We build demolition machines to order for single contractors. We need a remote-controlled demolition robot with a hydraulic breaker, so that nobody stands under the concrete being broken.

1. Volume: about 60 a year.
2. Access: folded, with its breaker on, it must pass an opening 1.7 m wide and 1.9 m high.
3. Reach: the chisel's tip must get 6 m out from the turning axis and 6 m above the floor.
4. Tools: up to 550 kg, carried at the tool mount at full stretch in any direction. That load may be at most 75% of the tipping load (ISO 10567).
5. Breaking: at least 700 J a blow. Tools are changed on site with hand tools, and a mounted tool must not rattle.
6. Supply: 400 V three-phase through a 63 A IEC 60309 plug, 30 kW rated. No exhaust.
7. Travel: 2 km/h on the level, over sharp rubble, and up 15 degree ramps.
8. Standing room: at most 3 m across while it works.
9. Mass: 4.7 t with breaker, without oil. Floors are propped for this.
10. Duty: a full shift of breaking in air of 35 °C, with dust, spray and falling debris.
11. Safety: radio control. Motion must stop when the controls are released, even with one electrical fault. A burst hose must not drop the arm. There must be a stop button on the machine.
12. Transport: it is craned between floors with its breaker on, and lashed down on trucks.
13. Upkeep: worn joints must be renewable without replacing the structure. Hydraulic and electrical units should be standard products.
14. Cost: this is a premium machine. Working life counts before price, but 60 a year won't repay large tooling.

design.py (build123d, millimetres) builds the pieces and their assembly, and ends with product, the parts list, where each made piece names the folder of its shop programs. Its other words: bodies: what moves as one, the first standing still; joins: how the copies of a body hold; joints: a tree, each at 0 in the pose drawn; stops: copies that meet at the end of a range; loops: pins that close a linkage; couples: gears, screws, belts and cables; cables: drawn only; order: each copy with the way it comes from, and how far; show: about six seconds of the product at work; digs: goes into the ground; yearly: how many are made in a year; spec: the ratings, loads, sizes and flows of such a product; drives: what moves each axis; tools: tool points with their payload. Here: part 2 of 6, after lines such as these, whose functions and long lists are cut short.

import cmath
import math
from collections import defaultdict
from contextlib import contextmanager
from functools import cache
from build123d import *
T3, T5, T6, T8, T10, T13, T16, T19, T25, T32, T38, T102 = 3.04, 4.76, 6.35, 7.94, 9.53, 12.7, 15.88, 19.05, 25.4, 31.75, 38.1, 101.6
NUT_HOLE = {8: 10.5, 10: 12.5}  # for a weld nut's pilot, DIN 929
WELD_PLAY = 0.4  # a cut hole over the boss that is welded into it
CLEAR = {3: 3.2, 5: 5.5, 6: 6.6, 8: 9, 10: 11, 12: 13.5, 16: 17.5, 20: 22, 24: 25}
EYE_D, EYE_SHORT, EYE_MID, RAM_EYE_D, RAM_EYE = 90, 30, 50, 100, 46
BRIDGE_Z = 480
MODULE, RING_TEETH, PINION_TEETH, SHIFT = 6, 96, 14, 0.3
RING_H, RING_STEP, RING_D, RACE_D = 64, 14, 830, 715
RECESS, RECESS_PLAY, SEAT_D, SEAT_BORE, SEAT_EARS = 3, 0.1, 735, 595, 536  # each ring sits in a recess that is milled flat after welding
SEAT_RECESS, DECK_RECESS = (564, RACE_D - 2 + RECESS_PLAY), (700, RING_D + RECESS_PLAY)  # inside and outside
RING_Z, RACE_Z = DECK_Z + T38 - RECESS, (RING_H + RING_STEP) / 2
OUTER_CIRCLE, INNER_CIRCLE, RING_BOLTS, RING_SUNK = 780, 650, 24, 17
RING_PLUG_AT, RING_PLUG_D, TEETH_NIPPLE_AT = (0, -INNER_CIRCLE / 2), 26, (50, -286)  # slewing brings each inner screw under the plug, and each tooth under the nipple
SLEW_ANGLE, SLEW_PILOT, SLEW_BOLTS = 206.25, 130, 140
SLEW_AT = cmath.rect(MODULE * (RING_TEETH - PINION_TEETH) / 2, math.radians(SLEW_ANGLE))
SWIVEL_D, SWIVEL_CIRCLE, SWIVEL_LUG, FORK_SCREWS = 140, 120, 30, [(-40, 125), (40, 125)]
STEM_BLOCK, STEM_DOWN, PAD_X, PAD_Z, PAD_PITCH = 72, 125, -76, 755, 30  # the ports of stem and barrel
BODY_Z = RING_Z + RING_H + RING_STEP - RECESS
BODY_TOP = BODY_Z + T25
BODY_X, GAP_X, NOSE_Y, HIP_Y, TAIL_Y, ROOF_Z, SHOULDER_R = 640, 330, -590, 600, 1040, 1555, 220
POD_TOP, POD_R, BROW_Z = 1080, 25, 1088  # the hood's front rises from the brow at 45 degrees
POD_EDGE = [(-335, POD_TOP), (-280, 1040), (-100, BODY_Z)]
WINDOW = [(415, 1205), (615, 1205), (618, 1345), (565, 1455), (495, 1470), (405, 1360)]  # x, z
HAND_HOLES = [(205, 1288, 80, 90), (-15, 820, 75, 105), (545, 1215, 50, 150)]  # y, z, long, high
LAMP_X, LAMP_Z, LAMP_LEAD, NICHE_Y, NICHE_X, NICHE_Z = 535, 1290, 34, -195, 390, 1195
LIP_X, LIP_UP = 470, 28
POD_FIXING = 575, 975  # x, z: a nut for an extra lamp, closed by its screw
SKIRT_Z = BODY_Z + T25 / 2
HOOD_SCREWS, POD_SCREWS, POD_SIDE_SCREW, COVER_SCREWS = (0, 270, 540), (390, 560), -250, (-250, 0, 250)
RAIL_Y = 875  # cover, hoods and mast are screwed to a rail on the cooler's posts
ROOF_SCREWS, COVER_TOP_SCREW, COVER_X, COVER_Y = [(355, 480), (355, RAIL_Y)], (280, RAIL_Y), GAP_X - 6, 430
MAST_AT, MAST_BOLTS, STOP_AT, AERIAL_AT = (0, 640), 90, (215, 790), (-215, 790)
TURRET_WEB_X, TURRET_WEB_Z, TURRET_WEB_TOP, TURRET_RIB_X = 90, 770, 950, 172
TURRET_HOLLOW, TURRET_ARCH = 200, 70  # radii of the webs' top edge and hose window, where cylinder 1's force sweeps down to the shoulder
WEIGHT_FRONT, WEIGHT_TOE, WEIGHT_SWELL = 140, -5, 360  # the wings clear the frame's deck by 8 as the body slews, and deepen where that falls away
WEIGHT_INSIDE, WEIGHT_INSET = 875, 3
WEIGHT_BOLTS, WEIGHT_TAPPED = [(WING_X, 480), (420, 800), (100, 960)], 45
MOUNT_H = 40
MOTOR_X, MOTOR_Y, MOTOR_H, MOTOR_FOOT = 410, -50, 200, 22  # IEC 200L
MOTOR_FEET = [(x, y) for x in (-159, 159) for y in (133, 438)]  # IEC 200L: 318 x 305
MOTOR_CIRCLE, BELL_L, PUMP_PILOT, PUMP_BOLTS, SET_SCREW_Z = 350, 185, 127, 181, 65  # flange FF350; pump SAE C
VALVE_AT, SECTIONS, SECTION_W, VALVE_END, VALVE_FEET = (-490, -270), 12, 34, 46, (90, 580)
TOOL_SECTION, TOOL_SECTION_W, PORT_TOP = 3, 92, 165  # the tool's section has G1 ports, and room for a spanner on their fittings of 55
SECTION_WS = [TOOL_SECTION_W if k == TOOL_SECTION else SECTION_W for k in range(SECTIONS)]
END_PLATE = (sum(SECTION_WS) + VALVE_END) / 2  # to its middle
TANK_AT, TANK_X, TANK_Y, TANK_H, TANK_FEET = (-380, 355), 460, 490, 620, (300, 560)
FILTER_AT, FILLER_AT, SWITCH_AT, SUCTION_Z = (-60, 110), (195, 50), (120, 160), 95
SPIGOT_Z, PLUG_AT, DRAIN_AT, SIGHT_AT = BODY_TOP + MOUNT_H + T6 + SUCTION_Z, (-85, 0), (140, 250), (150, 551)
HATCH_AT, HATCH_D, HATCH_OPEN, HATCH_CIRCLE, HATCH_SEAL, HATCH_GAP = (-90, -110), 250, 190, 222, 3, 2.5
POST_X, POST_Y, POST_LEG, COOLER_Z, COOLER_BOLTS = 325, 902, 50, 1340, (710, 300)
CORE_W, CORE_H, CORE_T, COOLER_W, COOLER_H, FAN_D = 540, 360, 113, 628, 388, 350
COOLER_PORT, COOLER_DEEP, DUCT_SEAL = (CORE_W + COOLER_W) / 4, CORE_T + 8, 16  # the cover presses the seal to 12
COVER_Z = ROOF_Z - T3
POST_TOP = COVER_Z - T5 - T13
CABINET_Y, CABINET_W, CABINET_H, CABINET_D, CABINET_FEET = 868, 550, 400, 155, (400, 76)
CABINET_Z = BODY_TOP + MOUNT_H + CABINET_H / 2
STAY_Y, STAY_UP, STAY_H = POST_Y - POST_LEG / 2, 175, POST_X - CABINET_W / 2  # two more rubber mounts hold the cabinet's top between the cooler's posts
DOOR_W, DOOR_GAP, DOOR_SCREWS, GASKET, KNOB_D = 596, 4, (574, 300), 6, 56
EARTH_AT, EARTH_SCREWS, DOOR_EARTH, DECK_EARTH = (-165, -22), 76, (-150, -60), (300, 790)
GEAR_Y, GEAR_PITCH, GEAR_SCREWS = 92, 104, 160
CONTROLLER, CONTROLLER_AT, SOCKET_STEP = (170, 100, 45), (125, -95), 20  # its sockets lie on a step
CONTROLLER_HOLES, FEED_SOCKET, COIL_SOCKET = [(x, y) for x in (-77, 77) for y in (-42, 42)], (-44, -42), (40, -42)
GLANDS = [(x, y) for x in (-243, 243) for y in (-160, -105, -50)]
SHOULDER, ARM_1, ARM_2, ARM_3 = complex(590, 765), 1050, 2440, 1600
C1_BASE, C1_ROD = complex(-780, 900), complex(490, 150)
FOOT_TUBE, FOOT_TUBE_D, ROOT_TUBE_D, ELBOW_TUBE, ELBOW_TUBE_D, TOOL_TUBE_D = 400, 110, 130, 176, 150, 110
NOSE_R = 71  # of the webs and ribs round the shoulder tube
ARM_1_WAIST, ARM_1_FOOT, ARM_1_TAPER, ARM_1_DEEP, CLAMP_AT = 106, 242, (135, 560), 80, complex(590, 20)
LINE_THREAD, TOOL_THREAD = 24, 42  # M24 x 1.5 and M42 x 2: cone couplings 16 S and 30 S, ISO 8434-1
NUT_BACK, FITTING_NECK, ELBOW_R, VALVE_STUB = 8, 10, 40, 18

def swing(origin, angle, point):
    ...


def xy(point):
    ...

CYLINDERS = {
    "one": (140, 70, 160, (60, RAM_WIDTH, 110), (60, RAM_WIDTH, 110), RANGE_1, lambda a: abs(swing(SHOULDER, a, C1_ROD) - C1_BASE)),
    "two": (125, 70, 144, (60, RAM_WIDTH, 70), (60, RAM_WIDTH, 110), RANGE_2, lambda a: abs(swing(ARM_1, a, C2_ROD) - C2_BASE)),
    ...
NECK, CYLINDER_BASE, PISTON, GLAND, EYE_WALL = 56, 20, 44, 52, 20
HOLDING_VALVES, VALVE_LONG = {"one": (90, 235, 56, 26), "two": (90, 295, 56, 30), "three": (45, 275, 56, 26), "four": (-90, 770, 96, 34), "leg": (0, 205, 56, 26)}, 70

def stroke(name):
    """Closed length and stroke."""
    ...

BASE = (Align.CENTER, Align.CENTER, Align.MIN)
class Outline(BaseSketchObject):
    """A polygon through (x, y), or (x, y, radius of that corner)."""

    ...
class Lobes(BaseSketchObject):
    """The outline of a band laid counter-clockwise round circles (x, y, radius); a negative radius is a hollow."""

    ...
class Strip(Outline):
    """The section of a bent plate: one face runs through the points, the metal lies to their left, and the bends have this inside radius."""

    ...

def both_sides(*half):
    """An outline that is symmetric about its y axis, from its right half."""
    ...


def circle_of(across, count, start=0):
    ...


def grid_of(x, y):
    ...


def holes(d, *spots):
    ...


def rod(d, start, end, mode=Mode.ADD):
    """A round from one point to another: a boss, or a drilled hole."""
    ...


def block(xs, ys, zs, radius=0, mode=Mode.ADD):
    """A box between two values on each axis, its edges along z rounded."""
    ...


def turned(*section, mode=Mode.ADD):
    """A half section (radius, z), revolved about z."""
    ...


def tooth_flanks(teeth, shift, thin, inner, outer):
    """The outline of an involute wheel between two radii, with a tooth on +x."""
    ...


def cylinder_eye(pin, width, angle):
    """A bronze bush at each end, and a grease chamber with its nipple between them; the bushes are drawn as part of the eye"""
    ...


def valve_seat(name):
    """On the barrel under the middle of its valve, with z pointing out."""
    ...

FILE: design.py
def valve_stubs(name):
    """The tips of the threaded stubs that the hoses are screwed to, left then right, with z pointing out."""
    *_, wide, high = HOLDING_VALVES[name]
    if name == "two":
        return [valve_seat(name) * Plane((0, s * (wide / 2 + VALVE_STUB), high / 2), z_dir=(0, s, 0)).location for s in (1, -1)]
    return [valve_seat(name) * Plane((-VALVE_LONG / 2 - VALVE_STUB, -s * (wide / 2 - 20), high / 2), z_dir=(-1, 0, 0)).location for s in (1, -1) if name == "four"]


def cylinder_barrel(name):
    """With its base eye, its gland, the load-holding valve over the port at one end, and the pipe from it to the other."""
    (bore, stem, across, eye, *_), (_, along, wide, high) = CYLINDERS[name], HOLDING_VALVES[name]
    end, seat = NECK + CYLINDER_BASE + stroke(name)[1] + PISTON + GLAND, Plane(valve_seat(name))
    far = (end - GLAND - 18 if along < end / 2 else NECK + CYLINDER_BASE + 18) - along
    with BuildPart() as tube:
        turned((0, NECK), (across / 2, NECK, 12), (across / 2, end - 14), (across / 2 - 4, end - 14), (across / 2 - 4, end, 2), (stem / 2 + 9, end), (stem / 2 + 9, end + 4), (stem / 2 + 0.05, end + 4),
               (stem / 2 + 0.05, end - GLAND), (bore / 2, end - GLAND), (bore / 2, NECK + CYLINDER_BASE), (0, NECK + CYLINDER_BASE))
        for x, y in circle_of(across - 26, 4, 45):
            rod(8, (x, y, end - 8), (x, y, end), Mode.SUBTRACT)  # for the gland's pin spanner
    with BuildPart() as barrel:
        add(tube.part, rotation=(0, 90, 0))
        block((0, NECK + 5), (-30, 30), (-0.3 * eye[1], 0.3 * eye[1]))
        cylinder_eye(*eye)
        with Locations(seat.offset(-5)):
            Box(VALVE_LONG, wide, high + 5, align=BASE)
        rod(34, seat.from_local_coords((far, 0, -5)), seat.from_local_coords((far, 0, 24)))
        rod(14, seat.from_local_coords((0, 0, 13)), seat.from_local_coords((far, 0, 13)))
        for stub in valve_stubs(name):
            rod(LINE_THREAD, stub.position, (stub * Pos(0, 0, -VALVE_STUB)).position)
    return barrel.part


def cylinder_rod(name):
    bore, stem, _, _, eye, *_ = CYLINDERS[name]
    tail = NECK + CYLINDER_BASE - stroke(name)[0]
    with BuildPart() as piston_rod:
        rod(stem, (tail, 0, 0), (0, 0, 0))
        rod(bore - 0.1, (tail, 0, 0), (tail + PISTON, 0, 0))
        cylinder_eye(*eye)
    return piston_rod.part


def make_cylinder_one_barrel():
    return cylinder_barrel("one")


def make_cylinder_one_rod():
    return cylinder_rod("one")


def make_cylinder_two_barrel():
    return cylinder_barrel("two")


def make_cylinder_two_rod():
    return cylinder_rod("two")


def make_cylinder_three_barrel():
    return cylinder_barrel("three")


def make_cylinder_three_rod():
    return cylinder_rod("three")


def make_cylinder_four_barrel():
    return cylinder_barrel("four")


def make_cylinder_four_rod():
    return cylinder_rod("four")


def make_leg_cylinder_barrel():
    return cylinder_barrel("leg")


def make_leg_cylinder_rod():
    return cylinder_rod("leg")


# ---------------------------------------------------------------- slew ring, drive and swivel, bought


def make_inner_ring():
    with BuildPart() as ring:
        Cylinder(RACE_D / 2 - 1, RING_H, align=BASE)
        add(Solid.make_torus(RACE_D / 2, 12.6, Plane((0, 0, RACE_Z))), mode=Mode.SUBTRACT)
        with BuildSketch():
            add(tooth_flanks(RING_TEETH, SHIFT, -0.4, MODULE * (RING_TEETH / 2 - 0.8 + SHIFT), MODULE * (RING_TEETH / 2 + 1.25 + SHIFT)))
            with Locations(*circle_of(INNER_CIRCLE, RING_BOLTS)):
                Circle(CLEAR[16] / 2)
        extrude(amount=RING_H, mode=Mode.SUBTRACT)
        with BuildSketch(Plane.XY.offset(RING_H)):
            with Locations(*circle_of(INNER_CIRCLE, RING_BOLTS)):
                Circle(13)
        extrude(amount=-RING_SUNK, mode=Mode.SUBTRACT)
    return ring.part


def make_outer_ring():
    with BuildPart() as ring:
        with BuildSketch(Plane.XY.offset(RING_STEP)):
            Circle(RING_D / 2)
            holes(RACE_D + 2, (0, 0))
            holes(CLEAR[16], *circle_of(OUTER_CIRCLE, RING_BOLTS, 7.5))
        extrude(amount=RING_H)
        for side in (-1, 1):
            rod(10, (side * RING_D / 2, 0, RACE_Z), (side * (RING_D / 2 - 12), 0, RACE_Z), Mode.SUBTRACT)  # the race is greased here
        add(Solid.make_torus(RACE_D / 2, 12.5, Plane((0, 0, RACE_Z))))  # the row of balls
    return ring.part


def make_slew_drive():
    with BuildPart() as drive:
        block((-90, 90), (-90, 90), (0, 22), 18)
        rod(60.2, (0, 0, 0), (0, 0, 22), Mode.SUBTRACT)
        turned((30.1, -30), (SLEW_PILOT / 2, -30), (SLEW_PILOT / 2, 10), (70, 10), (70, 55), (80, 65), (80, 170), (72, 175), (72, 215), (56, 220), (56, 315, 10), (0, 315), (0, 50), (30.1, 50))
        block((-80, 0), (-42, 42), (245, 305), 6)  # cross-line relief valves
        for x, y in grid_of(SLEW_BOLTS, SLEW_BOLTS):
            rod(CLEAR[16], (x, y, 0), (x, y, 22), Mode.SUBTRACT)
    return drive.part


def make_slew_pinion():
    with BuildPart() as pinion:
        with BuildSketch(Plane.XY.offset(RING_Z + 6 - BODY_TOP)):
            add(tooth_flanks(PINION_TEETH, SHIFT, 0.3, MODULE * (PINION_TEETH / 2 - 1.25 + SHIFT), MODULE * (PINION_TEETH / 2 + 1 + SHIFT)))
        extrude(amount=RING_H - 6)
        rod(60, (0, 0, -50), (0, 0, 49.5))
    return pinion.part


def make_swivel_stem():
    with BuildPart() as stem:
        turned((0, 0), (73, 0), (73, 25), (45, 25), (45, 378), (54, 378), (54, 390), (0, 390))  # its thrust plate keeps the barrel on
        block((-STEM_BLOCK / 2, STEM_BLOCK / 2), (-STEM_BLOCK / 2, STEM_BLOCK / 2), (-STEM_DOWN, 0), 12)  # ports on four sides
        for x, y in circle_of(SWIVEL_CIRCLE, 4, 45):
            rod(12, (x, y, 0), (x, y, 25), Mode.SUBTRACT)
    return stem.part


def make_swivel_barrel():
    """It floats on its stem, and the fork on the deck turns it by its lug."""
    deck, pad = BODY_TOP - BRIDGE_Z - T13, PAD_Z - BRIDGE_Z - T13
    with BuildPart() as barrel:
        rod(SWIVEL_D, (0, 0, 130), (0, 0, 405))
        block((-SWIVEL_LUG / 2, SWIVEL_LUG / 2), (55, 102), (deck + 5, deck + 22), 4)
        block((PAD_X, -48), (-1.5 * PAD_PITCH, 1.5 * PAD_PITCH), (pad - 16, pad + 4 * PAD_PITCH + 16), 3)
        turned((0, 130), (45.05, 130), (45.05, 377.9), (54.5, 377.9), (54.5, 390.1), (0, 390.1), mode=Mode.SUBTRACT)
    return barrel.part


def make_swivel_fork():
    slot = SWIVEL_LUG / 2 + 1
    with BuildPart() as fork:
        with BuildSketch():
            Outline(*both_sides((slot, 108, 3), (slot, 78, 3), (45, 78, 8), (60, 115, 8), (60, 145, 8)))
            holes(CLEAR[12], *FORK_SCREWS)
        extrude(amount=T25)
    return fork.part


# ---------------------------------------------------------------- turret

TAIL = complex(GAP_X - BODY_X + T3, TAIL_Y - HIP_Y)  # from hip to tail, seen from above
TURRET_NOSE = (110 - SHOULDER.real, TURRET_WEB_Z + 20, -20), (-SHOULDER.real, SHOULDER.imag, NOSE_R), (-25 - SHOULDER.real, BODY_TOP, 0)  # webs and ribs close right round the tube
DECK_TAIL = (BODY_X - T3, HIP_Y - 8), (GAP_X - 3, TAIL_Y - T5)
MOTOR_MOUNTS = [(MOTOR_X + x, MOTOR_Y + y) for x, y in MOTOR_FEET]
TANK_MOUNTS = [(TANK_AT[0] + x, TANK_AT[1] + y) for x, y in grid_of(*TANK_FEET)]
CABINET_MOUNTS = [(x, CABINET_Y + CABINET_D / 2 + y) for x, y in grid_of(*CABINET_FEET)]
VALVE_SCREWS = [(VALVE_AT[0] + x, VALVE_AT[1] + y) for x, y in grid_of(*VALVE_FEET)]
SLEW_SCREWS = [(SLEW_AT.real + x, SLEW_AT.imag + y) for x, y in grid_of(SLEW_BOLTS, SLEW_BOLTS)]
# Screws in the deck's edge: the point on the edge, and the way out
HOOD_SPOTS = [((s * (BODY_X - T3), y), (s, 0)) for s in (1, -1) for y in HOOD_SCREWS]
POD_SPOTS = [spot for s in (1, -1) for spot in (*(((s * x, NOSE_Y + T3), (0, -1)) for x in POD_SCREWS), ((s * (BODY_X - T3), POD_SIDE_SCREW), (s, 0)))]
COVER_SPOTS = [((x, TAIL_Y - T5), (0, 1)) for x in COVER_SCREWS]


def make_turret_deck():
    notch = FOOT_TUBE / 2 - 2
    with BuildPart() as deck:
        with BuildSketch():
            Outline(*both_sides((notch, -655, 15), (notch, -490, 20), (285, -490, 20), (285, NOSE_Y + T3, 10), (BODY_X - T3, NOSE_Y + T3, POD_R + 2), *DECK_TAIL))
            holes(SWIVEL_D + 12, (0, 0))
            holes(SLEW_PILOT + RECESS_PLAY, xy(SLEW_AT))  # milled in one set-up with the ring's recess
            holes(RING_PLUG_D, RING_PLUG_AT)
            holes(60, (TANK_AT[0] + PLUG_AT[0], TANK_AT[1] + PLUG_AT[1]))  # under the tank's drain plug
            holes(CLEAR[20], *both_sides(*WEIGHT_BOLTS))
            holes(CLEAR[16], *circle_of(OUTER_CIRCLE, RING_BOLTS, 7.5))
            holes(16, *MOTOR_MOUNTS, *TANK_MOUNTS, *SLEW_SCREWS)
            holes(12, *FORK_SCREWS, *VALVE_SCREWS)
            holes(10, *CABINET_MOUNTS, DECK_EARTH, TEETH_NIPPLE_AT)
        extrude(amount=T25)
        with BuildSketch():
            Circle(DECK_RECESS[1] / 2)
            holes(DECK_RECESS[0], (0, 0))
        extrude(amount=RECESS, mode=Mode.SUBTRACT)
        for (x, y), (i, j) in HOOD_SPOTS + POD_SPOTS + COVER_SPOTS:
            rod(10, (x, y, T25 / 2), (x - 22 * i, y - 22 * j, T25 / 2), Mode.SUBTRACT)
            rod(8.5, (x, y, T25 / 2), (x - 27 * i, y - 27 * j, T25 / 2), Mode.SUBTRACT)
    return deck.part


WEIGHT_X, WEIGHT_HIP = (side - WEIGHT_INSET for side in DECK_TAIL[0])


def weight_plan():
    u, v = (side - WEIGHT_INSET for side in DECK_TAIL[1])
    half = [(WEIGHT_X - T102, WEIGHT_HIP), (WEIGHT_X, WEIGHT_HIP), (u, v, 60)]
    return [(u - 40, WEIGHT_INSIDE, 300), *both_sides(*half), (40 - u, WEIGHT_INSIDE, 300)]


def weight_thread(x, y):
    rod(20, (x, y, 0), (x, y, -WEIGHT_TAPPED), Mode.SUBTRACT)
    rod(17.5, (x, y, 0), (x, y, -WEIGHT_TAPPED - 10), Mode.SUBTRACT)


def make_counterweight():
    """With its sole and wings, 280 kg under the tail. With the legs right down, the tipping load at full reach to the side is then about 1.5 times the heaviest tool."""
    with BuildPart() as weight:
        with BuildSketch():
            Outline(*weight_plan())
        extrude(amount=-T102)
        for x, y in both_sides(*WEIGHT_BOLTS[1:]):
            weight_thread(x, y)
    return weight.part


def make_weight_sole():
    with BuildPart() as sole:
        with BuildSketch():
            Outline(*weight_plan())
        extrude(amount=-T25)
    return sole.part


def make_weight_wing():
    """Cut in its side view, with the slanted front; it stands on edge under the flank."""
    with BuildPart() as wing:
        with BuildSketch(Plane.YZ):
            Outline((WEIGHT_FRONT, 0), (WEIGHT_TOE, -T102, 12), (WEIGHT_SWELL, -T102, 300), (WEIGHT_HIP, -T102 - T25), (WEIGHT_HIP, 0))
        extrude(amount=T102 / 2, both=True)
        weight_thread(0, WEIGHT_BOLTS[0][1])
    return wing.part


def make_turret_web():
    y, z = -C1_BASE.real, C1_BASE.imag
    front, back, low, high = -48, 56, PAD_Z - 18, PAD_Z + 4 * PAD_PITCH + 18
    with BuildPart() as web:
        with BuildSketch():
            Lobes((y + 72, BODY_TOP, 0), (y, z, 72), (-20, TURRET_WEB_TOP - 50, 50), (-276, TURRET_WEB_Z + TURRET_HOLLOW, -TURRET_HOLLOW), *TURRET_NOSE)
            Outline((front, low, 20), (back, low, 20), (back, high, 20), (front, high, TURRET_ARCH), mode=Mode.SUBTRACT)  # for the swivel's hoses
            with Locations((TANK_AT[1] - 15, SPIGOT_Z)):
                SlotOverall(120, 84, mode=Mode.SUBTRACT)  # for the suction hose
            holes(FOOT_TUBE_D + WELD_PLAY, (-SHOULDER.real, SHOULDER.imag))
            holes(RAM_EYE_D + WELD_PLAY, (y, z))
        extrude(amount=T19)
    return web.part


def make_turret_rib():
    with BuildPart() as rib:
        with BuildSketch():
            Lobes((-370, BODY_TOP, 0), (-370, BODY_TOP + 15, 0), (-455, TURRET_WEB_Z - 20, 20), *TURRET_NOSE)
            holes(FOOT_TUBE_D + WELD_PLAY, (-SHOULDER.real, SHOULDER.imag))
        extrude(amount=T25)
    return rib.part


def rolled_wrap():
    """Rolled over the noses of webs and ribs; x points forward."""
    below, above = (swing(0, a, NOSE_R + T3) for a in (-40, 110))
    with BuildPart() as wrap:
        with BuildSketch():
            Strip([xy(swing(below, -130, 20)), xy(swing(0, 35, (NOSE_R + T3) / math.cos(math.radians(75)))), xy(swing(above, 200, 20))], T3, NOSE_R)
        extrude(amount=TURRET_RIB_X + T25, both=True)
    return wrap.part


def make_shoulder_wrap():
    with BuildPart() as wrap:
        add(rolled_wrap())
        rod(20, (0, 0, 0), (100, 0, 0), Mode.SUBTRACT)  # for the grease gun
    return wrap.part


def make_post_foot():
    with BuildPart() as foot:
        block((-10, POST_LEG + 10), (-10, POST_LEG + 10), (-T6, 0), 8)
    return foot.part


def make_cooler_post():
    with BuildPart() as post:
        with BuildSketch():
            Outline((0, 0), (POST_LEG, 0), (POST_LEG, 5), (5, 5), (5, POST_LEG), (0, POST_LEG))
        extrude(amount=POST_TOP - BODY_TOP - T6)
        nuts = [(8, COOLER_BOLTS[0] / 2 - POST_X, COOLER_Z + z * COOLER_BOLTS[1] / 2) for z in (-1, 1)] + [(10, POST_Y - STAY_Y, CABINET_Z + STAY_UP)]
        for d, out, z in nuts:  # both legs are drilled, so that one piece serves left and right
            high = z - BODY_TOP - T6
            rod(NUT_HOLE[d], (out, 0, high), (out, 5, high), Mode.SUBTRACT)
            rod(NUT_HOLE[d], (0, out, high), (5, out, high), Mode.SUBTRACT)
    return post.part


def make_post_rail():
    with BuildPart() as rail:
        with BuildSketch():
            with Locations((0, POST_Y - POST_LEG / 2 - 4)):
                RectangleRounded(2 * (POST_X + POST_LEG + 6), POST_LEG + 8, 6)
            holes(8, *RAIL_SCREWS)
        extrude(amount=T13)
    return rail.part


# ---------------------------------------------------------------- power unit, bought; its axis is z, and the motor's flange lies at z = 0


def rubber_mount(across, d, high=MOUNT_H):
    with BuildPart() as mount:
        turned((0, -1.3 * d), (d / 2, -1.3 * d), (d / 2, 0), (across / 2, 0), (across / 2, 4), (across / 2 - 4, high / 2, 20), (across / 2, high - 4), (across / 2, high), (d / 2, high), (d / 2, 12), (0, 12))
    return mount.part


def make_large_mount():
    return rubber_mount(75, 16)


def make_small_mount():
    return rubber_mount(50, 10)


def make_stay_mount():
    return rubber_mount(50, 10, STAY_H)


def make_motor_stator():
    with BuildPart() as motor:
        turned((27.6, 5), (150, 5), (150, 0), (200, 0), (200, -20), (140, -20), (140, -60), (158, -70), (158, -500), (185, -500), (185, -650, 40), (0, -650), (0, -490), (40, -490), (40, -470), (106, -470), (106, -100), (27.6, -100))
        with BuildSketch(Plane.XY.offset(-500)):
            with PolarLocations(168, 21, -30, 252):
                Rectangle(28, 5)
        extrude(amount=410)  # cooling fins
        for x in (-1, 1):
            block(sorted((x * 100, x * 190)), (-MOTOR_H, MOTOR_FOOT - MOTOR_H), (-475, -95))
            block(sorted((x * 100, x * 118)), (-MOTOR_H + 5, -100), (-475, -95))
        block((-95, 95), (150, 290), (-320, -110), 14)  # terminal box
        for x, z in MOTOR_FEET:
            rod(18.5, (x, -MOTOR_H, -z), (x, MOTOR_FOOT - MOTOR_H, -z), Mode.SUBTRACT)
        for x, y in circle_of(MOTOR_CIRCLE, 4, 45):
            rod(16, (x, y, 0), (x, y, -20), Mode.SUBTRACT)
    return motor.part


def make_motor_rotor():
    with BuildPart() as rotor:
        turned((0, 110), (27.5, 110), (27.5, -110), (105, -110), (105, -460), (27.5, -460), (27.5, -488), (0, -488))
        block((-8, 8), (20, 31.5), (15, 105))  # key 16 x 10
    return rotor.part


def make_coupling():
    with BuildPart() as coupling:
        turned((27.5, 40), (48, 40), (48, 95), (60, 95), (60, 140), (42, 140), (42, BELL_L - 12), (15.9, BELL_L - 12), (15.9, 122), (0, 122), (0, 110), (27.5, 110))
        block((-8, 8), (20, 31.8), (40, 110), 0, Mode.SUBTRACT)
        block((-4, 4), (10, 19.6), (122, BELL_L), 0, Mode.SUBTRACT)
        rod(10, (0, 0, SET_SCREW_Z), (50, 0, SET_SCREW_Z), Mode.SUBTRACT)
    return coupling.part


def make_bell_housing():
    with BuildPart() as bell:
        turned((150.05, 0), (200, 0), (200, 20), (152, 20), (112, BELL_L - 30), (112, BELL_L), (PUMP_PILOT / 2 + 0.03, BELL_L), (PUMP_PILOT / 2 + 0.03, BELL_L - 25), (103, BELL_L - 25), (142, 20), (142, 6), (150.05, 6))
        for x, y in circle_of(MOTOR_CIRCLE, 4, 45):
            rod(CLEAR[16], (x, y, 0), (x, y, 20), Mode.SUBTRACT)
        for x, y in circle_of(PUMP_BOLTS, 2):
            rod(16, (x, y, BELL_L - 25), (x, y, BELL_L), Mode.SUBTRACT)
    return bell.part


def make_pump_case():
    with BuildPart() as pump:
        with BuildSketch():
            Lobes((PUMP_BOLTS / 2, 0, 18), (0, 0, 78), (-PUMP_BOLTS / 2, 0, 18), (0, 0, 78))
            holes(CLEAR[16], *circle_of(PUMP_BOLTS, 2))
        extrude(amount=20)
        rod(PUMP_PILOT, (0, 0, -10), (0, 0, 0))
        rod(64, (0, 0, 130), (0, -215, 130))  # suction elbow
        rod(50, (0, -183, 130), (-70, -183, 130))
        block((-70, 70), (-85, 85), (20, 195), 40)
        block((-75, 75), (-90, 90), (195, 250), 20)  # port plate
        block((-35, 35), (80, 135), (110, 240), 6)  # load-sensing regulator
        rod(32, (0, 0, -10), (0, 0, 190), Mode.SUBTRACT)
        rod(101, (0, 0, 79.5), (0, 0, 170.5), Mode.SUBTRACT)
    return pump.part


def make_pump_shaft():
    with BuildPart() as shaft:
        rod(31.75, (0, 0, -56), (0, 0, 189.5))
        rod(100, (0, 0, 80), (0, 0, 170))  # the block of pistons
        block((-3.97, 3.97), (10, 19.3), (-54, -14))
    return shaft.part


def valve_port(section, port):
    return (port - 0.5) * (80 if section == TOOL_SECTION else 60), sum(SECTION_WS[:section]) + (SECTION_WS[section] - sum(SECTION_WS)) / 2

def make_valve_bank():
    reach = sum(SECTION_WS) / 2
    with BuildPart() as bank:
        for side in (-1, 1):
            block((-60, 60), sorted((side * (reach - 1), side * (reach + VALVE_END))), (0, 150), 5)  # inlet and end plates
            block((-60, 60), sorted((side * reach, side * (VALVE_FEET[1] / 2 + 12))), (0, 15), 5)
        rod(VALVE_END - 1, (0, END_PLATE, 140), (0, END_PLATE, PORT_TOP))  # return port G1
        block((-52, 52), (-reach, reach), (25, 140))
        for k, wide in enumerate(SECTION_WS):
            (x, y), boss = valve_port(k, 1), 50 if k == TOOL_SECTION else 27
            block((-x - 28, x + 28), (y - wide / 2 + 1, y + wide / 2 - 1), (20, 145))
            rod(31, (-130, y, 80), (130, y, 80))  # the two coils
            for port in (0, 1):
                rod(boss, (*valve_port(k, port), 140), (*valve_port(k, port), PORT_TOP))
        for x, y in grid_of(*VALVE_FEET):
            rod(CLEAR[12], (x, y, 0), (x, y, 15), Mode.SUBTRACT)
    return bank.part


def make_oil_cooler():
    """Its ears lie on z = 0. The fan blows along z through the core, and a flat frame round the core meets the duct's seal."""
    x, y, shroud = COOLER_W / 2, COOLER_H / 2, FAN_D / 2 + 3
    with BuildPart() as cooler:
        block((-x, x), (-y, y), (0, COOLER_DEEP), 8)
        for zs in ((0, 4), (COOLER_DEEP - 4, COOLER_DEEP)):
            block((-CORE_W / 2, CORE_W / 2), (-CORE_H / 2, CORE_H / 2), zs, 0, Mode.SUBTRACT)
        with Locations((0, 0, COOLER_DEEP - 4)):
            with GridLocations(0, 20, 1, CORE_H // 20):
                Box(CORE_W - 10, 9, 12, mode=Mode.SUBTRACT)  # air ways between the oil tubes
        for side in (-1, 1):
            block(sorted((side * (x - 5), side * (COOLER_BOLTS[0] / 2 + 18))), (-175, 175), (0, 4))
        turned((shroud, 5), (shroud + 6, 5), (shroud + 6, -70), (shroud, -70))  # the plenum between shroud and core is left out
        rod(130, (0, 0, -115), (0, 0, -45))
        for turn in range(0, 180, 60):
            add(Rot(0, 0, turn) * Pos(-shroud - 4, -6, -70) * Solid.make_box(2 * shroud + 8, 12, 8))
        with BuildSketch(Plane.XY.offset(-70)):
            for r in range(int(shroud) - 6, 70, -11):  # finger guard
                Circle(r + 1.5)
                Circle(r - 1.5, mode=Mode.SUBTRACT)
        extrude(amount=3)
        for x, y in grid_of(*COOLER_BOLTS):
            rod(CLEAR[8], (x, y, 0), (x, y, 4), Mode.SUBTRACT)
        rod(12.2, (0, 0, -80), (0, 0, -45), Mode.SUBTRACT)
    return cooler.part


def make_cooler_fan():
    with BuildPart() as fan:
        rod(12, (0, 0, -79.5), (0, 0, -40))
        rod(120, (0, 0, -43), (0, 0, -8))
        for turn in range(0, 360, 45):
            add(Rot(0, 0, turn) * Pos(0, 0, -26) * Rot(24, 0, 0) * Pos(45, -32, -1.5) * Solid.make_box(FAN_D / 2 - 48, 64, 3))
    return fan.part


# ---------------------------------------------------------------- oil tank


def tank_half():
    x, y = TANK_X / 2, TANK_Y / 2
    with BuildSketch() as section:
        Strip([(-x, -y), (x, -y), (x, y - T3)], T3, 12)
    extrude(section.sketch, TANK_H)


def make_tank_wall():
    with BuildPart() as wall:
        tank_half()
        rod(30 + WELD_PLAY, (TANK_X / 2 - 5, *SIGHT_AT), (TANK_X / 2, *SIGHT_AT), Mode.SUBTRACT)
    return wall.part


def make_tank_suction_wall():
    with BuildPart() as wall:
        tank_half()
        rod(60 + WELD_PLAY, (TANK_X / 2 - 5, 0, SUCTION_Z), (TANK_X / 2, 0, SUCTION_Z), Mode.SUBTRACT)
        x, z = DRAIN_AT
        rod(30 + WELD_PLAY, (x, -TANK_Y / 2, z), (x, T3 - TANK_Y / 2, z), Mode.SUBTRACT)
    return wall.part


def make_tank_socket():
    with BuildPart() as socket:  # port M20 x 1.5, ISO 9974
        turned((10, -8), (15, -8), (15, 0), (18, 0), (18, 10), (10, 10))
    return socket.part


def screw_plug(d, length, collar, key):
    with BuildPart() as plug:
        turned((0, -length), (d / 2, -length), (d / 2, 0), (collar / 2, 0), (collar / 2, 4), (0, 4))
        key_socket(key, 4, 0.75 * key)
    return plug.part


def make_drain_plug():
    return screw_plug(20, 14, 25, 10)


def make_ring_plug():
    return screw_plug(RING_PLUG_D, 16, 31, 12)


def make_sight_glass():
    with BuildPart() as glass:  # it is read through the hood's upper hand hole
        with BuildSketch():
            RegularPolygon(13.5, 6, major_radius=False)
        extrude(amount=8)
        rod(20, (0, 0, -10), (0, 0, 0))
        rod(18, (0, 0, 6), (0, 0, 8), Mode.SUBTRACT)
    return glass.part


def make_drain_block():
    with BuildPart() as fitting:
        rod(20, (0, 0, -14), (0, 0, 0))
        block((-20, 20), (-20, 20), (0, 40), 4)
    return fitting.part


def make_suction_spigot():
    with BuildPart() as spigot:
        turned((20, -10), (30, -10), (30, 10), (25, 10), (25, 34), (23, 38), (20, 38))
    return spigot.part


def make_tank_floor():
    x, y = TANK_X / 2 + 6, TANK_Y / 2 + 6
    with BuildPart() as floor:
        with BuildSketch():
            Outline(*both_sides((x - 55, -y - 55, 15), (x, -y + 10, 10), (x, y - 10, 10), (x - 55, y + 55, 15)))
            holes(CLEAR[16], *grid_of(*TANK_FEET))
            holes(30 + WELD_PLAY, PLUG_AT)
        extrude(amount=T6)
    return floor.part


def make_tank_lid():
    with BuildPart() as lid:
        with BuildSketch():
            RectangleRounded(TANK_X + 12, TANK_Y + 12, 8)
            holes(101, FILTER_AT)
            holes(10, *((FILTER_AT[0] + x, FILTER_AT[1] + y) for x, y in circle_of(150, 2)))
            holes(24, FILLER_AT)
            holes(20, SWITCH_AT)
            holes(HATCH_OPEN, HATCH_AT)
            holes(8, *((HATCH_AT[0] + x, HATCH_AT[1] + y) for x, y in circle_of(HATCH_CIRCLE, 8)))
        extrude(amount=T13)
    return lid.part


def hatch_disc(t, opening=0):
    with BuildPart() as disc:
        with BuildSketch():
            Circle(HATCH_D / 2)
            holes(CLEAR[8], *circle_of(HATCH_CIRCLE, 8))
            if opening:
                holes(opening, (0, 0))
        extrude(amount=t)
    return disc.part


def make_tank_hatch():
    return hatch_disc(T6)  # the tank is cleaned through it, after welding and in service


def make_hatch_gasket():
    return hatch_disc(HATCH_SEAL, HATCH_OPEN)


def make_return_filter():
    with BuildPart() as oil_filter:
        turned((0, -300), (50, -300, 15), (50, 0), (60, 0), (60, 70, 12), (20, 70), (20, 82), (0, 82))
        with BuildSketch():
            Lobes((75, 0, 14), (0, 0, 62), (-75, 0, 14), (0, 0, 62))
            holes(CLEAR[10], *circle_of(150, 2))
        extrude(amount=12)
        rod(48, (0, 78, 40), (0, 0, 40))
    return oil_filter.part


def make_breather():
    with BuildPart() as breather:
        turned((0, -14), (12, -14), (12, 0), (20, 0), (20, 20), (38, 20), (38, 62, 10), (0, 62))
    return breather.part


def make_level_switch():
    with BuildPart() as switch:
        turned((0, -260), (8, -260), (8, -215), (4, -215), (4, -12), (10, -12), (10, 0), (17, 0), (17, 14), (13, 14), (13, 45), (0, 45))
    return switch.part


# ---------------------------------------------------------------- cabinet: the face of its mounting plate lies on z = 0, and y is up

SWITCH_GEAR = {"Isolator": (72, 100, 85, 3), "Contactor": (55, 120, 115, 4), "Soft starter": (70, 135, 125, 4), "Power supply": (110, 125, 125, 5), "Receiver": (80, 130, 60, 6)}  # wide, high, deep, terminals at each end
GEAR_XS = [k * GEAR_PITCH for k in range(-2, 3)]
CONTROLLER_SPOTS = [(s * CONTROLLER_AT[0] + x, CONTROLLER_AT[1] + y) for s in (-1, 1) for x, y in CONTROLLER_HOLES]
EARTH_SPOTS = [(EARTH_AT[0] + s * EARTH_SCREWS / 2, EARTH_AT[1]) for s in (-1, 1)]
DOOR_Z, DOOR_H = CABINET_D + DOOR_GAP, CABINET_H + 2 * (4 + T3)


def make_cabinet_shell():
    y = CABINET_H / 2
    with BuildPart() as shell:
        with BuildSketch(Plane.YZ):
            Strip([(-y, CABINET_D), (-y, -T8 - T3), (y, -T8 - T3), (y, CABINET_D)], T3, 4)
        extrude(amount=CABINET_W / 2, both=True)
        with BuildSketch(Plane.XY.offset(-T8)):
            with Locations(*GLANDS):
                Circle(16.25)
        extrude(amount=-T3, mode=Mode.SUBTRACT)
        for x, z in grid_of(*CABINET_FEET):
            rod(CLEAR[10], (x, -y, CABINET_D / 2 + z), (x, T3 - y, CABINET_D / 2 + z), Mode.SUBTRACT)
    return shell.part


def make_mounting_plate():
    with BuildPart() as plate:
        with BuildSketch():
            Outline(*both_sides((216, -155, 8), (216, -15), (235, -15, 8), (235, 187, 8)))
            holes(5, *((x, GEAR_Y + s * GEAR_SCREWS / 2) for x in GEAR_XS for s in (-1, 1)), *EARTH_SPOTS, *CONTROLLER_SPOTS)
        extrude(amount=-T8)
    return plate.part


def make_cabinet_end():
    y = CABINET_H / 2 - T3
    with BuildPart() as end:
        with BuildSketch():
            Outline((-T8, -y, 4), (CABINET_D, -y), (CABINET_D, y), (-T8, y, 4))
            holes(CLEAR[10], (STAY_Y - CABINET_Y, STAY_UP))
        extrude(amount=T3)
    return end.part


def make_door_lug():
    with BuildPart() as lug:  # the door is screwed down on these, outside its gasket
        with BuildSketch():
            Outline((CABINET_W / 2, -18), (DOOR_W / 2, -18, 6), (DOOR_W / 2, 18, 6), (CABINET_W / 2, 18))
            holes(6, (DOOR_SCREWS[0] / 2, 0))
        extrude(amount=-T13)
    return lug.part


def make_cabinet_door():
    y, front = DOOR_H / 2, DOOR_Z + T3
    with BuildPart() as door:
        with BuildSketch(Plane.YZ):
            Strip([(y, front - 20), (y, front), (-y, front), (-y, front - 20)], T3, 4)
        extrude(amount=DOOR_W / 2, both=True)
        with BuildSketch(Plane.XY.offset(DOOR_Z)):
            with Locations(*grid_of(*DOOR_SCREWS)):
                Circle(CLEAR[6] / 2)
            with Locations((GEAR_XS[0], GEAR_Y)):
                Circle(KNOB_D / 2 + 1)
        extrude(amount=T3, mode=Mode.SUBTRACT)
    return door.part


def make_door_gasket():
    with BuildPart() as gasket:  # the rim presses it from 6 to 4; the island seals round the isolator's neck
        with BuildSketch():
            Rectangle(CABINET_W, CABINET_H)
            RectangleRounded(CABINET_W - 26, CABINET_H - 26, 8, mode=Mode.SUBTRACT)
            with Locations((GEAR_XS[0] - 10, GEAR_Y)):
                RectangleRounded(KNOB_D + 44, KNOB_D + 20, 20)
            holes(KNOB_D - 3, (GEAR_XS[0], GEAR_Y))
        extrude(amount=-GASKET)
    return gasket.part


def make_earth_bar():
    with BuildPart() as bar:
        block((-EARTH_SCREWS / 2 - 7, EARTH_SCREWS / 2 + 7), (-7, 7), (0, 4))
        block((-30, 30), (-7, 7), (0, 16))
        for x in (-1, 1):
            rod(CLEAR[5], (x * EARTH_SCREWS / 2, 0, 0), (x * EARTH_SCREWS / 2, 0, 4), Mode.SUBTRACT)
        for x in range(-24, 25, 12):
            rod(9, (x, 0, 10), (x, 0, 16), Mode.SUBTRACT)
    return bar.part


def switch_gear(wide, high, deep, poles, knob=0):
    """A unit on a foot with two screw holes, its terminals on a step at each end."""
    with BuildPart() as unit:
        block((-15, 15), (-GEAR_SCREWS / 2 - 7, GEAR_SCREWS / 2 + 7), (0, 4), 4)
        block((-wide / 2, wide / 2), (-high / 2, high / 2), (0, deep * 0.6), 3)
        block((-wide / 2, wide / 2), (22 - high / 2, high / 2 - 22), (0, deep), 3)
        for y in (-1, 1):
            rod(CLEAR[5], (0, y * GEAR_SCREWS / 2, 0), (0, y * GEAR_SCREWS / 2, 4), Mode.SUBTRACT)
            for k in range(poles):
                x = (k + 0.5) * wide / poles - wide / 2
                rod(9, (x, y * (high / 2 - 11), deep * 0.6 - 6), (x, y * (high / 2 - 11), deep * 0.6), Mode.SUBTRACT)
        if knob:  # through the door
            rod(knob, (0, 0, deep), (0, 0, DOOR_Z + T3 + 2))
            block((-6, 6), (4 - knob / 2, knob / 2 - 4), (DOOR_Z, DOOR_Z + 22), 5)
    return unit.part


def make_isolator():
    return switch_gear(*SWITCH_GEAR["Isolator"], KNOB_D)


def make_contactor():
    return switch_gear(*SWITCH_GEAR["Contactor"])


def make_soft_starter():
    return switch_gear(*SWITCH_GEAR["Soft starter"])


def make_power_supply():
    return switch_gear(*SWITCH_GEAR["Power supply"])


def make_receiver():
    return switch_gear(*SWITCH_GEAR["Receiver"])


def make_valve_controller():
    wide, high, deep = CONTROLLER
    with BuildPart() as controller:
        with BuildSketch():
            Rectangle(wide, high)
            holes(CLEAR[5], *CONTROLLER_HOLES)
        extrude(amount=4)
        block((-70, 70), (-high / 2, high / 2), (0, SOCKET_STEP), 3)
        block((-70, 70), (-30, high / 2), (0, deep), 3)
    return controller.part


def make_gland():
    with BuildPart() as gland:
        turned((13, -11), (16, -11), (16, 0), (17, 0), (17, 30, 3), (13, 30))
        with BuildSketch():
            RegularPolygon(18, 6, major_radius=False)
            holes(26, (0, 0))
        extrude(amount=7)
    return gland.part


# ---------------------------------------------------------------- hoods, pods and rear cover, in the body's own axes

BROW = Plane((0, NOSE_Y, BROW_Z), x_dir=(1, 0, 0), z_dir=(0, -1, 1))
HIP = Plane((BODY_X - T3, HIP_Y, 0), x_dir=(*xy(TAIL), 0), z_dir=(*xy(-1j * TAIL), 0))


@cache
def hood_room():
    """What the left hood covers."""
    with BuildPart() as room:
        with BuildSketch(Plane.XZ.offset(-NOSE_Y + 50)):
            Outline((GAP_X, BODY_Z), (BODY_X - T3, BODY_Z), (BODY_X - T3, ROOF_Z - T3, SHOULDER_R - T3), (GAP_X, ROOF_Z - T3))
        extrude(amount=NOSE_Y - 100 - TAIL_Y)
        split(bisect_by=BROW, keep=Keep.BOTTOM)
        split(bisect_by=HIP, keep=Keep.BOTTOM)
    return room.part


def room_face(normal):
    return max(hood_room().faces().filter_by(GeomType.PLANE), key=lambda f: f.normal_at().dot(normal))


def make_left_hood():
    with BuildPart() as hood:
        for face in (room_face(Vector(1, 0, 0)), hood_room().faces().filter_by(GeomType.CYLINDER)[0], room_face(Vector(0, 0, 1))):
            add(Solid.thicken(face, T3))
        with BuildSketch(Plane.YZ.offset(BODY_X)):
            Outline((NOSE_Y - 60, BODY_Z - 5), (POD_EDGE[2][0] + 6, BODY_Z - 5), (POD_EDGE[1][0] + 3, POD_EDGE[1][1] + 2), (POD_EDGE[0][0] + 2, BROW_Z), (NOSE_Y - 60, BROW_Z))
            for y, z, long, high in HAND_HOLES:
                with Locations((y, z)):
                    RectangleRounded(long, high, long / 2 - 2)
            with Locations(*((y, SKIRT_Z) for y in HOOD_SCREWS)):
                Circle(CLEAR[10] / 2)
        extrude(amount=-T3, mode=Mode.SUBTRACT)
        for x, y in ROOF_SCREWS:
            rod(CLEAR[8], (x, y, ROOF_Z - T3), (x, y, ROOF_Z), Mode.SUBTRACT)
    return hood.part


def make_left_hood_front():
    with BuildPart() as front:
        extrude(room_face(BROW.z_dir), -T3)
        with BuildSketch(BROW):
            Outline(*((x, (z - BROW_Z) * math.sqrt(2), 10) for x, z in WINDOW))
            with Locations((LIP_X, LIP_UP)):
                Circle(CLEAR[10] / 2)
            with Locations((BODY_X, -97)):
                Rectangle(2 * BODY_X, 200)
        extrude(amount=-T3, mode=Mode.SUBTRACT)
    return front.part


def make_hood_strip():
    with BuildPart() as strip:
        block((-250, HIP_Y - 20), (POD_EDGE[1][1], POD_TOP), (-T3 / 2, T3 / 2), 4)
    return strip.part


def make_left_hood_tail():
    with BuildPart() as tail:
        extrude(room_face(HIP.z_dir), -T3)
        with BuildSketch(HIP):
            with Locations((250, -1130 if HIP.y_dir.Z < 0 else 1130)):
                with GridLocations(0, 45, 1, 9):
                    SlotOverall(260, 20)  # the motor's air
            with Locations((abs(TAIL), 0)):
                Rectangle(10, 4 * ROOF_Z)
        extrude(amount=-T3, mode=Mode.SUBTRACT)
    return tail.part


def make_left_lamp_niche():
    face = lambda z: NOSE_Y + z - BROW_Z + T3 * math.sqrt(2)  # the back of the hood's front
    top, fold = BROW_Z + NICHE_Y - NOSE_Y - T3 * math.sqrt(2), 4 + T3
    with BuildPart() as niche:
        with BuildSketch(Plane.XZ.offset(-NICHE_Y)):
            Outline((NICHE_X + 4, NICHE_Z + 4), (BODY_X - 6, NICHE_Z + 4), (BODY_X - 6, 1360), (BODY_X - 40, 1445), (BODY_X - 70, top), (NICHE_X + 4, top))
            holes(CLEAR[10], (LAMP_X, LAMP_Z), (LAMP_X, LAMP_Z - LAMP_LEAD))
        extrude(amount=-T3)
        with BuildSketch(Plane.YZ.offset(NICHE_X + 14)):  # floor
            Strip([(face(NICHE_Z), NICHE_Z - T3), (NICHE_Y + T3, NICHE_Z - T3), (NICHE_Y + T3, NICHE_Z + fold + 5)], T3, 4)
        extrude(amount=BODY_X - 20 - NICHE_X)
        with BuildSketch(Plane.XY.offset(NICHE_Z + 14)):  # the fold of the inner cheek
            Strip([(NICHE_X + fold + 5, NICHE_Y + T3), (NICHE_X - T3, NICHE_Y + T3), (NICHE_X - T3, NICHE_Y - 30)], T3, 4)
        extrude(amount=top - 30 - NICHE_Z - 14)
        with BuildSketch(Plane.YZ.offset(NICHE_X)):
            Outline((NICHE_Y - 30, NICHE_Z + 14), (NICHE_Y - 30, top - 30), (face(NICHE_Z + 14), NICHE_Z + 14))
        extrude(amount=-T3)
    return niche.part


def make_left_pod():
    lip = BROW_Z - T3 * math.sqrt(2)
    with BuildPart() as pod:
        with BuildSketch(Plane.XY.offset(BODY_Z)):
            Strip([(GAP_X, NOSE_Y), (BODY_X, NOSE_Y), (BODY_X, POD_EDGE[2][0])], T3, POD_R)
        extrude(amount=POD_TOP - BODY_Z)
        with BuildSketch(Plane.YZ.offset(BODY_X)):
            Outline(*POD_EDGE, (POD_EDGE[2][0], POD_TOP))
        extrude(amount=-T3, mode=Mode.SUBTRACT)
        with BuildSketch(Plane.YZ.offset(GAP_X)):  # the lip that the hood is screwed to
            Strip([(NOSE_Y + 42, lip + 42), (NOSE_Y, lip), (NOSE_Y, POD_TOP - 10)], T3, 4)
        extrude(amount=BODY_X - GAP_X - POD_R - 20)
        rod(NUT_HOLE[10], BROW.from_local_coords((LIP_X, LIP_UP, 0)), BROW.from_local_coords((LIP_X, LIP_UP, -10)), Mode.SUBTRACT)
        rod(NUT_HOLE[10], (POD_FIXING[0], NOSE_Y, POD_FIXING[1]), (POD_FIXING[0], NOSE_Y + T3, POD_FIXING[1]), Mode.SUBTRACT)
        for (x, y), (i, j) in POD_SPOTS[:3]:
            rod(CLEAR[10], (x, y, SKIRT_Z), (x + T3 * i, y + T3 * j, SKIRT_Z), Mode.SUBTRACT)
    return pod.part


def make_right_hood():
    return mirror(make_left_hood(), Plane.YZ)


def make_right_hood_front():
    return mirror(make_left_hood_front(), Plane.YZ)


def make_right_hood_tail():
    return mirror(make_left_hood_tail(), Plane.YZ)


def make_right_lamp_niche():
    return mirror(make_left_lamp_niche(), Plane.YZ)


def make_right_pod():
    return mirror(make_left_pod(), Plane.YZ)


MAST_SCREWS = [(MAST_BOLTS / 2, MAST_AT[1] - MAST_BOLTS / 2), (MAST_BOLTS / 2, RAIL_Y)]
ROOF_NUTS, RAIL_SCREWS = both_sides(ROOF_SCREWS[0], MAST_SCREWS[0]), both_sides(ROOF_SCREWS[1], MAST_SCREWS[1], COVER_TOP_SCREW)


def make_rear_cover():
    with BuildPart() as cover:
        with BuildSketch(Plane.YZ):
            Strip([(TAIL_Y, BODY_Z), (TAIL_Y, COVER_Z), (COVER_Y, COVER_Z)], T5, 12)
        extrude(amount=COVER_X, both=True)
        block((-380, 380), (COVER_Y, POST_Y), (COVER_Z - T5, COVER_Z), 15)  # wings under the hoods
        with BuildSketch(Plane.XY.offset(COVER_Z)):
            with Locations(*ROOF_NUTS):
                Circle(NUT_HOLE[8] / 2)
            with Locations(*RAIL_SCREWS):
                Circle(CLEAR[10] / 2)  # wide for M8, to take up the weldment's errors
            for spot, d in ((MAST_AT, MAST_D + 12), (STOP_AT, 22.3), (AERIAL_AT, 12.5)):
                with Locations(spot):
                    Circle(d / 2)
        extrude(amount=-T5, mode=Mode.SUBTRACT)
        with BuildSketch(Plane.XZ.offset(-TAIL_Y)):
            with Locations((0, COOLER_Z)):
                with GridLocations(136, 17, 4, 21):
                    SlotOverall(129, 12)  # the cooler's air: two thirds of the core's face are open
            with Locations((0, CABINET_Z)):
                RectangleRounded(DOOR_W + 8, DOOR_H + 8, 4)  # the cabinet's door comes off through it
            with Locations(*((x, SKIRT_Z) for x in COVER_SCREWS)):
                Circle(CLEAR[10] / 2)
        extrude(amount=T5, mode=Mode.SUBTRACT)
    return cover.part


def make_cover_rib():
    """On edge behind the strip on each side of the door's opening; it is drawn in (y, z)."""
    face, low = TAIL_Y - T5, BODY_TOP + 3
    with BuildPart() as rib:
        with BuildSketch():
            Outline((face, low), (face, COOLER_Z), (face - 8, COOLER_Z), (face - 32, COOLER_Z - 160, 40), (face - 32, low, 8))
        extrude(amount=T5)
    return rib.part


def make_duct_seal():
    with BuildPart() as seal:  # from the cooler's frame to the cover, so that no hot air turns back under the hoods
        with BuildSketch():
            RectangleRounded(CORE_W + 60, COOLER_H, 8)
            RectangleRounded(CORE_W + 4, CORE_H, 4, mode=Mode.SUBTRACT)
        extrude(amount=-DUCT_SEAL)
    return seal.part


MAST_D, MAST_WALL, MAST_UP, MAST_RISE, MAST_R, MAST_REACH = 48, 4, 60, 40, 80, 340
MAST_START = MAST_UP - MAST_R - MAST_RISE
LEAD_D, LEAD_GRIP, LEAD_KNEE, LEAD_DIP, LEAD_OUT = 25, 52, 85, 12, 35  # the plug is held nearly level: the site cable's connector passes 150 over the raised feet
PLUG_D, PLUG_GRIP = 76, 105
CLAMPS, CLAMP_LONG, CLAMP_SUNK = {25: (50, 36, 33), 30: (59, 42, 40), 76: (121, 93, 94)}, 30, 12  # DIN 3015-1: wide, high, and between the screws


def make_mast_foot():
    """It reaches back to the rail."""
    (x, front), (_, rear) = ((x, y - MAST_AT[1]) for x, y in MAST_SCREWS)
    with BuildPart() as foot:
        with BuildSketch():
            Outline(*both_sides((x + 15, front - 15, 12), (x + 15, rear + 20, 12)))
            with Locations((0, 4)):
                SlotCenterToCenter(8, MAST_D + WELD_PLAY / 2, rotation=90, mode=Mode.SUBTRACT)
            holes(CLEAR[8], *both_sides((x, front), (x, rear)))
        extrude(amount=T8)
    return foot.part


def make_mast_saddle():
    with BuildPart() as saddle:
        with BuildSketch():
            Outline(*both_sides((28, T8), (28, MAST_UP - 12)))
            holes(MAST_D + 0.1, (0, MAST_UP))
        extrude(amount=T8 / 2, both=True)
    return saddle.part


def make_cable_mast():
    with BuildPart() as mast:
        with BuildLine(Plane.YZ):
            FilletPolyline((0, MAST_START), (0, MAST_UP), (MAST_REACH + MAST_R, MAST_UP), radius=MAST_R)
        with BuildSketch(Plane.XY.offset(MAST_START)):
            Circle(MAST_D / 2)
            holes(MAST_D - 2 * MAST_WALL, (0, 0))
        sweep()
    return mast.part


def on_plug(along, up=0):
    """A point beside the plug's axis, in (y, z) from the mast's end."""
    return xy(swing(LEAD_KNEE, -LEAD_DIP, complex(LEAD_OUT + along, up)))


PLUG_SEAT = Pos(0, *on_plug(PLUG_GRIP, -CLAMPS[PLUG_D][1] / 2)) * Rot(-LEAD_DIP, 0, 0)


def make_lead_tab():
    """Forked over the mast's end. It carries the clamps of lead and plug, and has an eye for the site cable's pulling sock."""
    (_, high, screws), (_, plug_high, plug_screws), half = CLAMPS[LEAD_D], CLAMPS[PLUG_D], 70
    slot = math.sqrt(MAST_D**2 - high**2) / 2 + 0.05
    with BuildPart() as tab:
        with BuildSketch(Plane.YZ):
            Strip([on_plug(PLUG_GRIP + 22, -plug_high / 2), on_plug(45, -plug_high / 2), (100, -high / 2), (-70, -high / 2)], T10, 22)
        extrude(amount=half, both=True)
        fillet(tab.edges().filter_by(lambda e: abs(e.length - T10) < 0.01).sort_by(Axis.Y)[-2:], 10)
        with BuildSketch(Plane.XY.offset(-high / 2)):
            Outline(*both_sides((slot, -80), (slot, 32, 4)))
            for side in (-1, 1):
                Outline((side * 34, -70), (side * half, 10), (side * half, -70))
            with Locations((-screws / 2, LEAD_GRIP), (screws / 2, LEAD_GRIP)):
                Circle(3)
            with Locations((46, 42)):
                Circle(10)
        extrude(amount=-T10, mode=Mode.SUBTRACT)
        with BuildSketch(Plane(PLUG_SEAT)):
            with Locations(*circle_of(plug_screws, 2)):
                Circle(3)
        extrude(amount=-T10, mode=Mode.SUBTRACT)
    return tab.part


def clamp_half(d, squeeze=0.4):
    """It grips a hose or lead that runs along y."""
    wide, high, screws = CLAMPS[d]
    with BuildPart() as half:
        block((-wide / 2, wide / 2), (-CLAMP_LONG / 2, CLAMP_LONG / 2), (0, high / 2), 3)
        rod(d - squeeze, (0, -CLAMP_LONG / 2, 0), (0, CLAMP_LONG / 2, 0), Mode.SUBTRACT)
        for x in (-screws / 2, screws / 2):
            rod(CLEAR[6], (x, 0, 0), (x, 0, high / 2), Mode.SUBTRACT)
            rod(11, (x, 0, high / 2 - CLAMP_SUNK), (x, 0, high / 2), Mode.SUBTRACT)
    return half.part


def make_lead_clamp():
    return clamp_half(LEAD_D)


def make_plug_clamp():
    return clamp_half(PLUG_D, 0)  # the plug's hard body is drawn as it sits


def make_lead_grommet():
    grip = (MAST_D - 2 * MAST_WALL + 0.4) / 2
    with BuildPart() as grommet:
        turned((LEAD_D / 2 - 0.2, -30), (grip - 1.5, -30), (grip, -27), (grip, 0), (MAST_D / 2, 0), (MAST_D / 2, 6), (LEAD_D / 2 + 3, 30), (LEAD_D / 2 - 0.2, 30))
    return grommet.part


def make_supply_lead():
    """The end of the lead, from inside the mast to its plug."""
    with BuildPart() as lead:
        with BuildLine(Plane.YZ):
            FilletPolyline((-50, 0), (LEAD_KNEE, 0), on_plug(0), radius=4 * LEAD_D)
        with BuildSketch(Plane.XZ.offset(50)):
            Circle(LEAD_D / 2)
        sweep()
    return lead.part


def make_supply_plug():
    with BuildPart() as plug:  # IEC 60309, 63 A, three poles and earth
        turned((0, 0), (18, 0), (22, -40), (PLUG_D / 2, -70, 20), (PLUG_D / 2, -150), (55, -150), (55, -180), (35, -180), (35, -245), (31, -245), (31, -185), (0, -185))
        for x, y in circle_of(36.5, 4):
            rod(8, (x, y, -180), (x, y, -238))
    return plug.part


LAMP, LAMP_OUT = 100, 118


def make_lamp():
    with BuildPart() as lamp:
        block((-LAMP / 2, LAMP / 2), (-LAMP / 2, LAMP / 2), (LAMP_OUT - 25, LAMP_OUT), 14)
        turned((5, 0), (22, 0), (22, 35), (46, 60), (46, LAMP_OUT - 20), (0, LAMP_OUT - 20), (0, 22), (5, 22))
        block((-43, 43), (-43, 43), (LAMP_OUT - 4, LAMP_OUT), 12, Mode.SUBTRACT)
    return lamp.part


def make_lamp_lens():
    with BuildPart() as lens:
        block((-43, 43), (-43, 43), (LAMP_OUT - 4, LAMP_OUT + 2), 12)
        fillet(lens.edges().group_by(Axis.Z)[-1], 2)
    return lens.part


def make_lamp_grommet():
    with BuildPart() as grommet:
        turned((3.5, -T3 - 3), (5, -T3 - 3), (5.65, -T3), (5.65, 0), (8, 0), (8, 2.5, 1), (3.5, 2.5))
    return grommet.part


def make_aerial():
    with BuildPart() as aerial:
        turned((0, -12), (6, -12), (6, 0), (14, 0), (12, 20), (6, 30), (5, 80, 3), (0, 80))
    return aerial.part


def make_stop_button():
    with BuildPart() as button:
        turned((0, -13), (11, -13), (11, 0), (14.75, 0), (14.75, 11), (9, 11), (9, 20), (20, 20), (20, 39, 9), (0, 39))
    return button.part


def make_stop_contacts():
    with BuildPart() as contacts:
        turned((11, -T5), (14.5, -T5), (14.5, -19), (0, -19), (0, -13), (11, -13))
        block((-10, 10), (-19, 19), (-47, -18))
    return contacts.part


# ---------------------------------------------------------------- arm 1

ARM_1_INSIDE = [(-100, ARM_1_FOOT), (ARM_1_TAPER[0], ARM_1_FOOT), (ARM_1_TAPER[1], ARM_1_WAIST), (ARM_1 + 100, ARM_1_WAIST)]
ARM_1_R, ARM_1_LOBE, SLOT_END, WEB_V = 40, 90, 530, 20
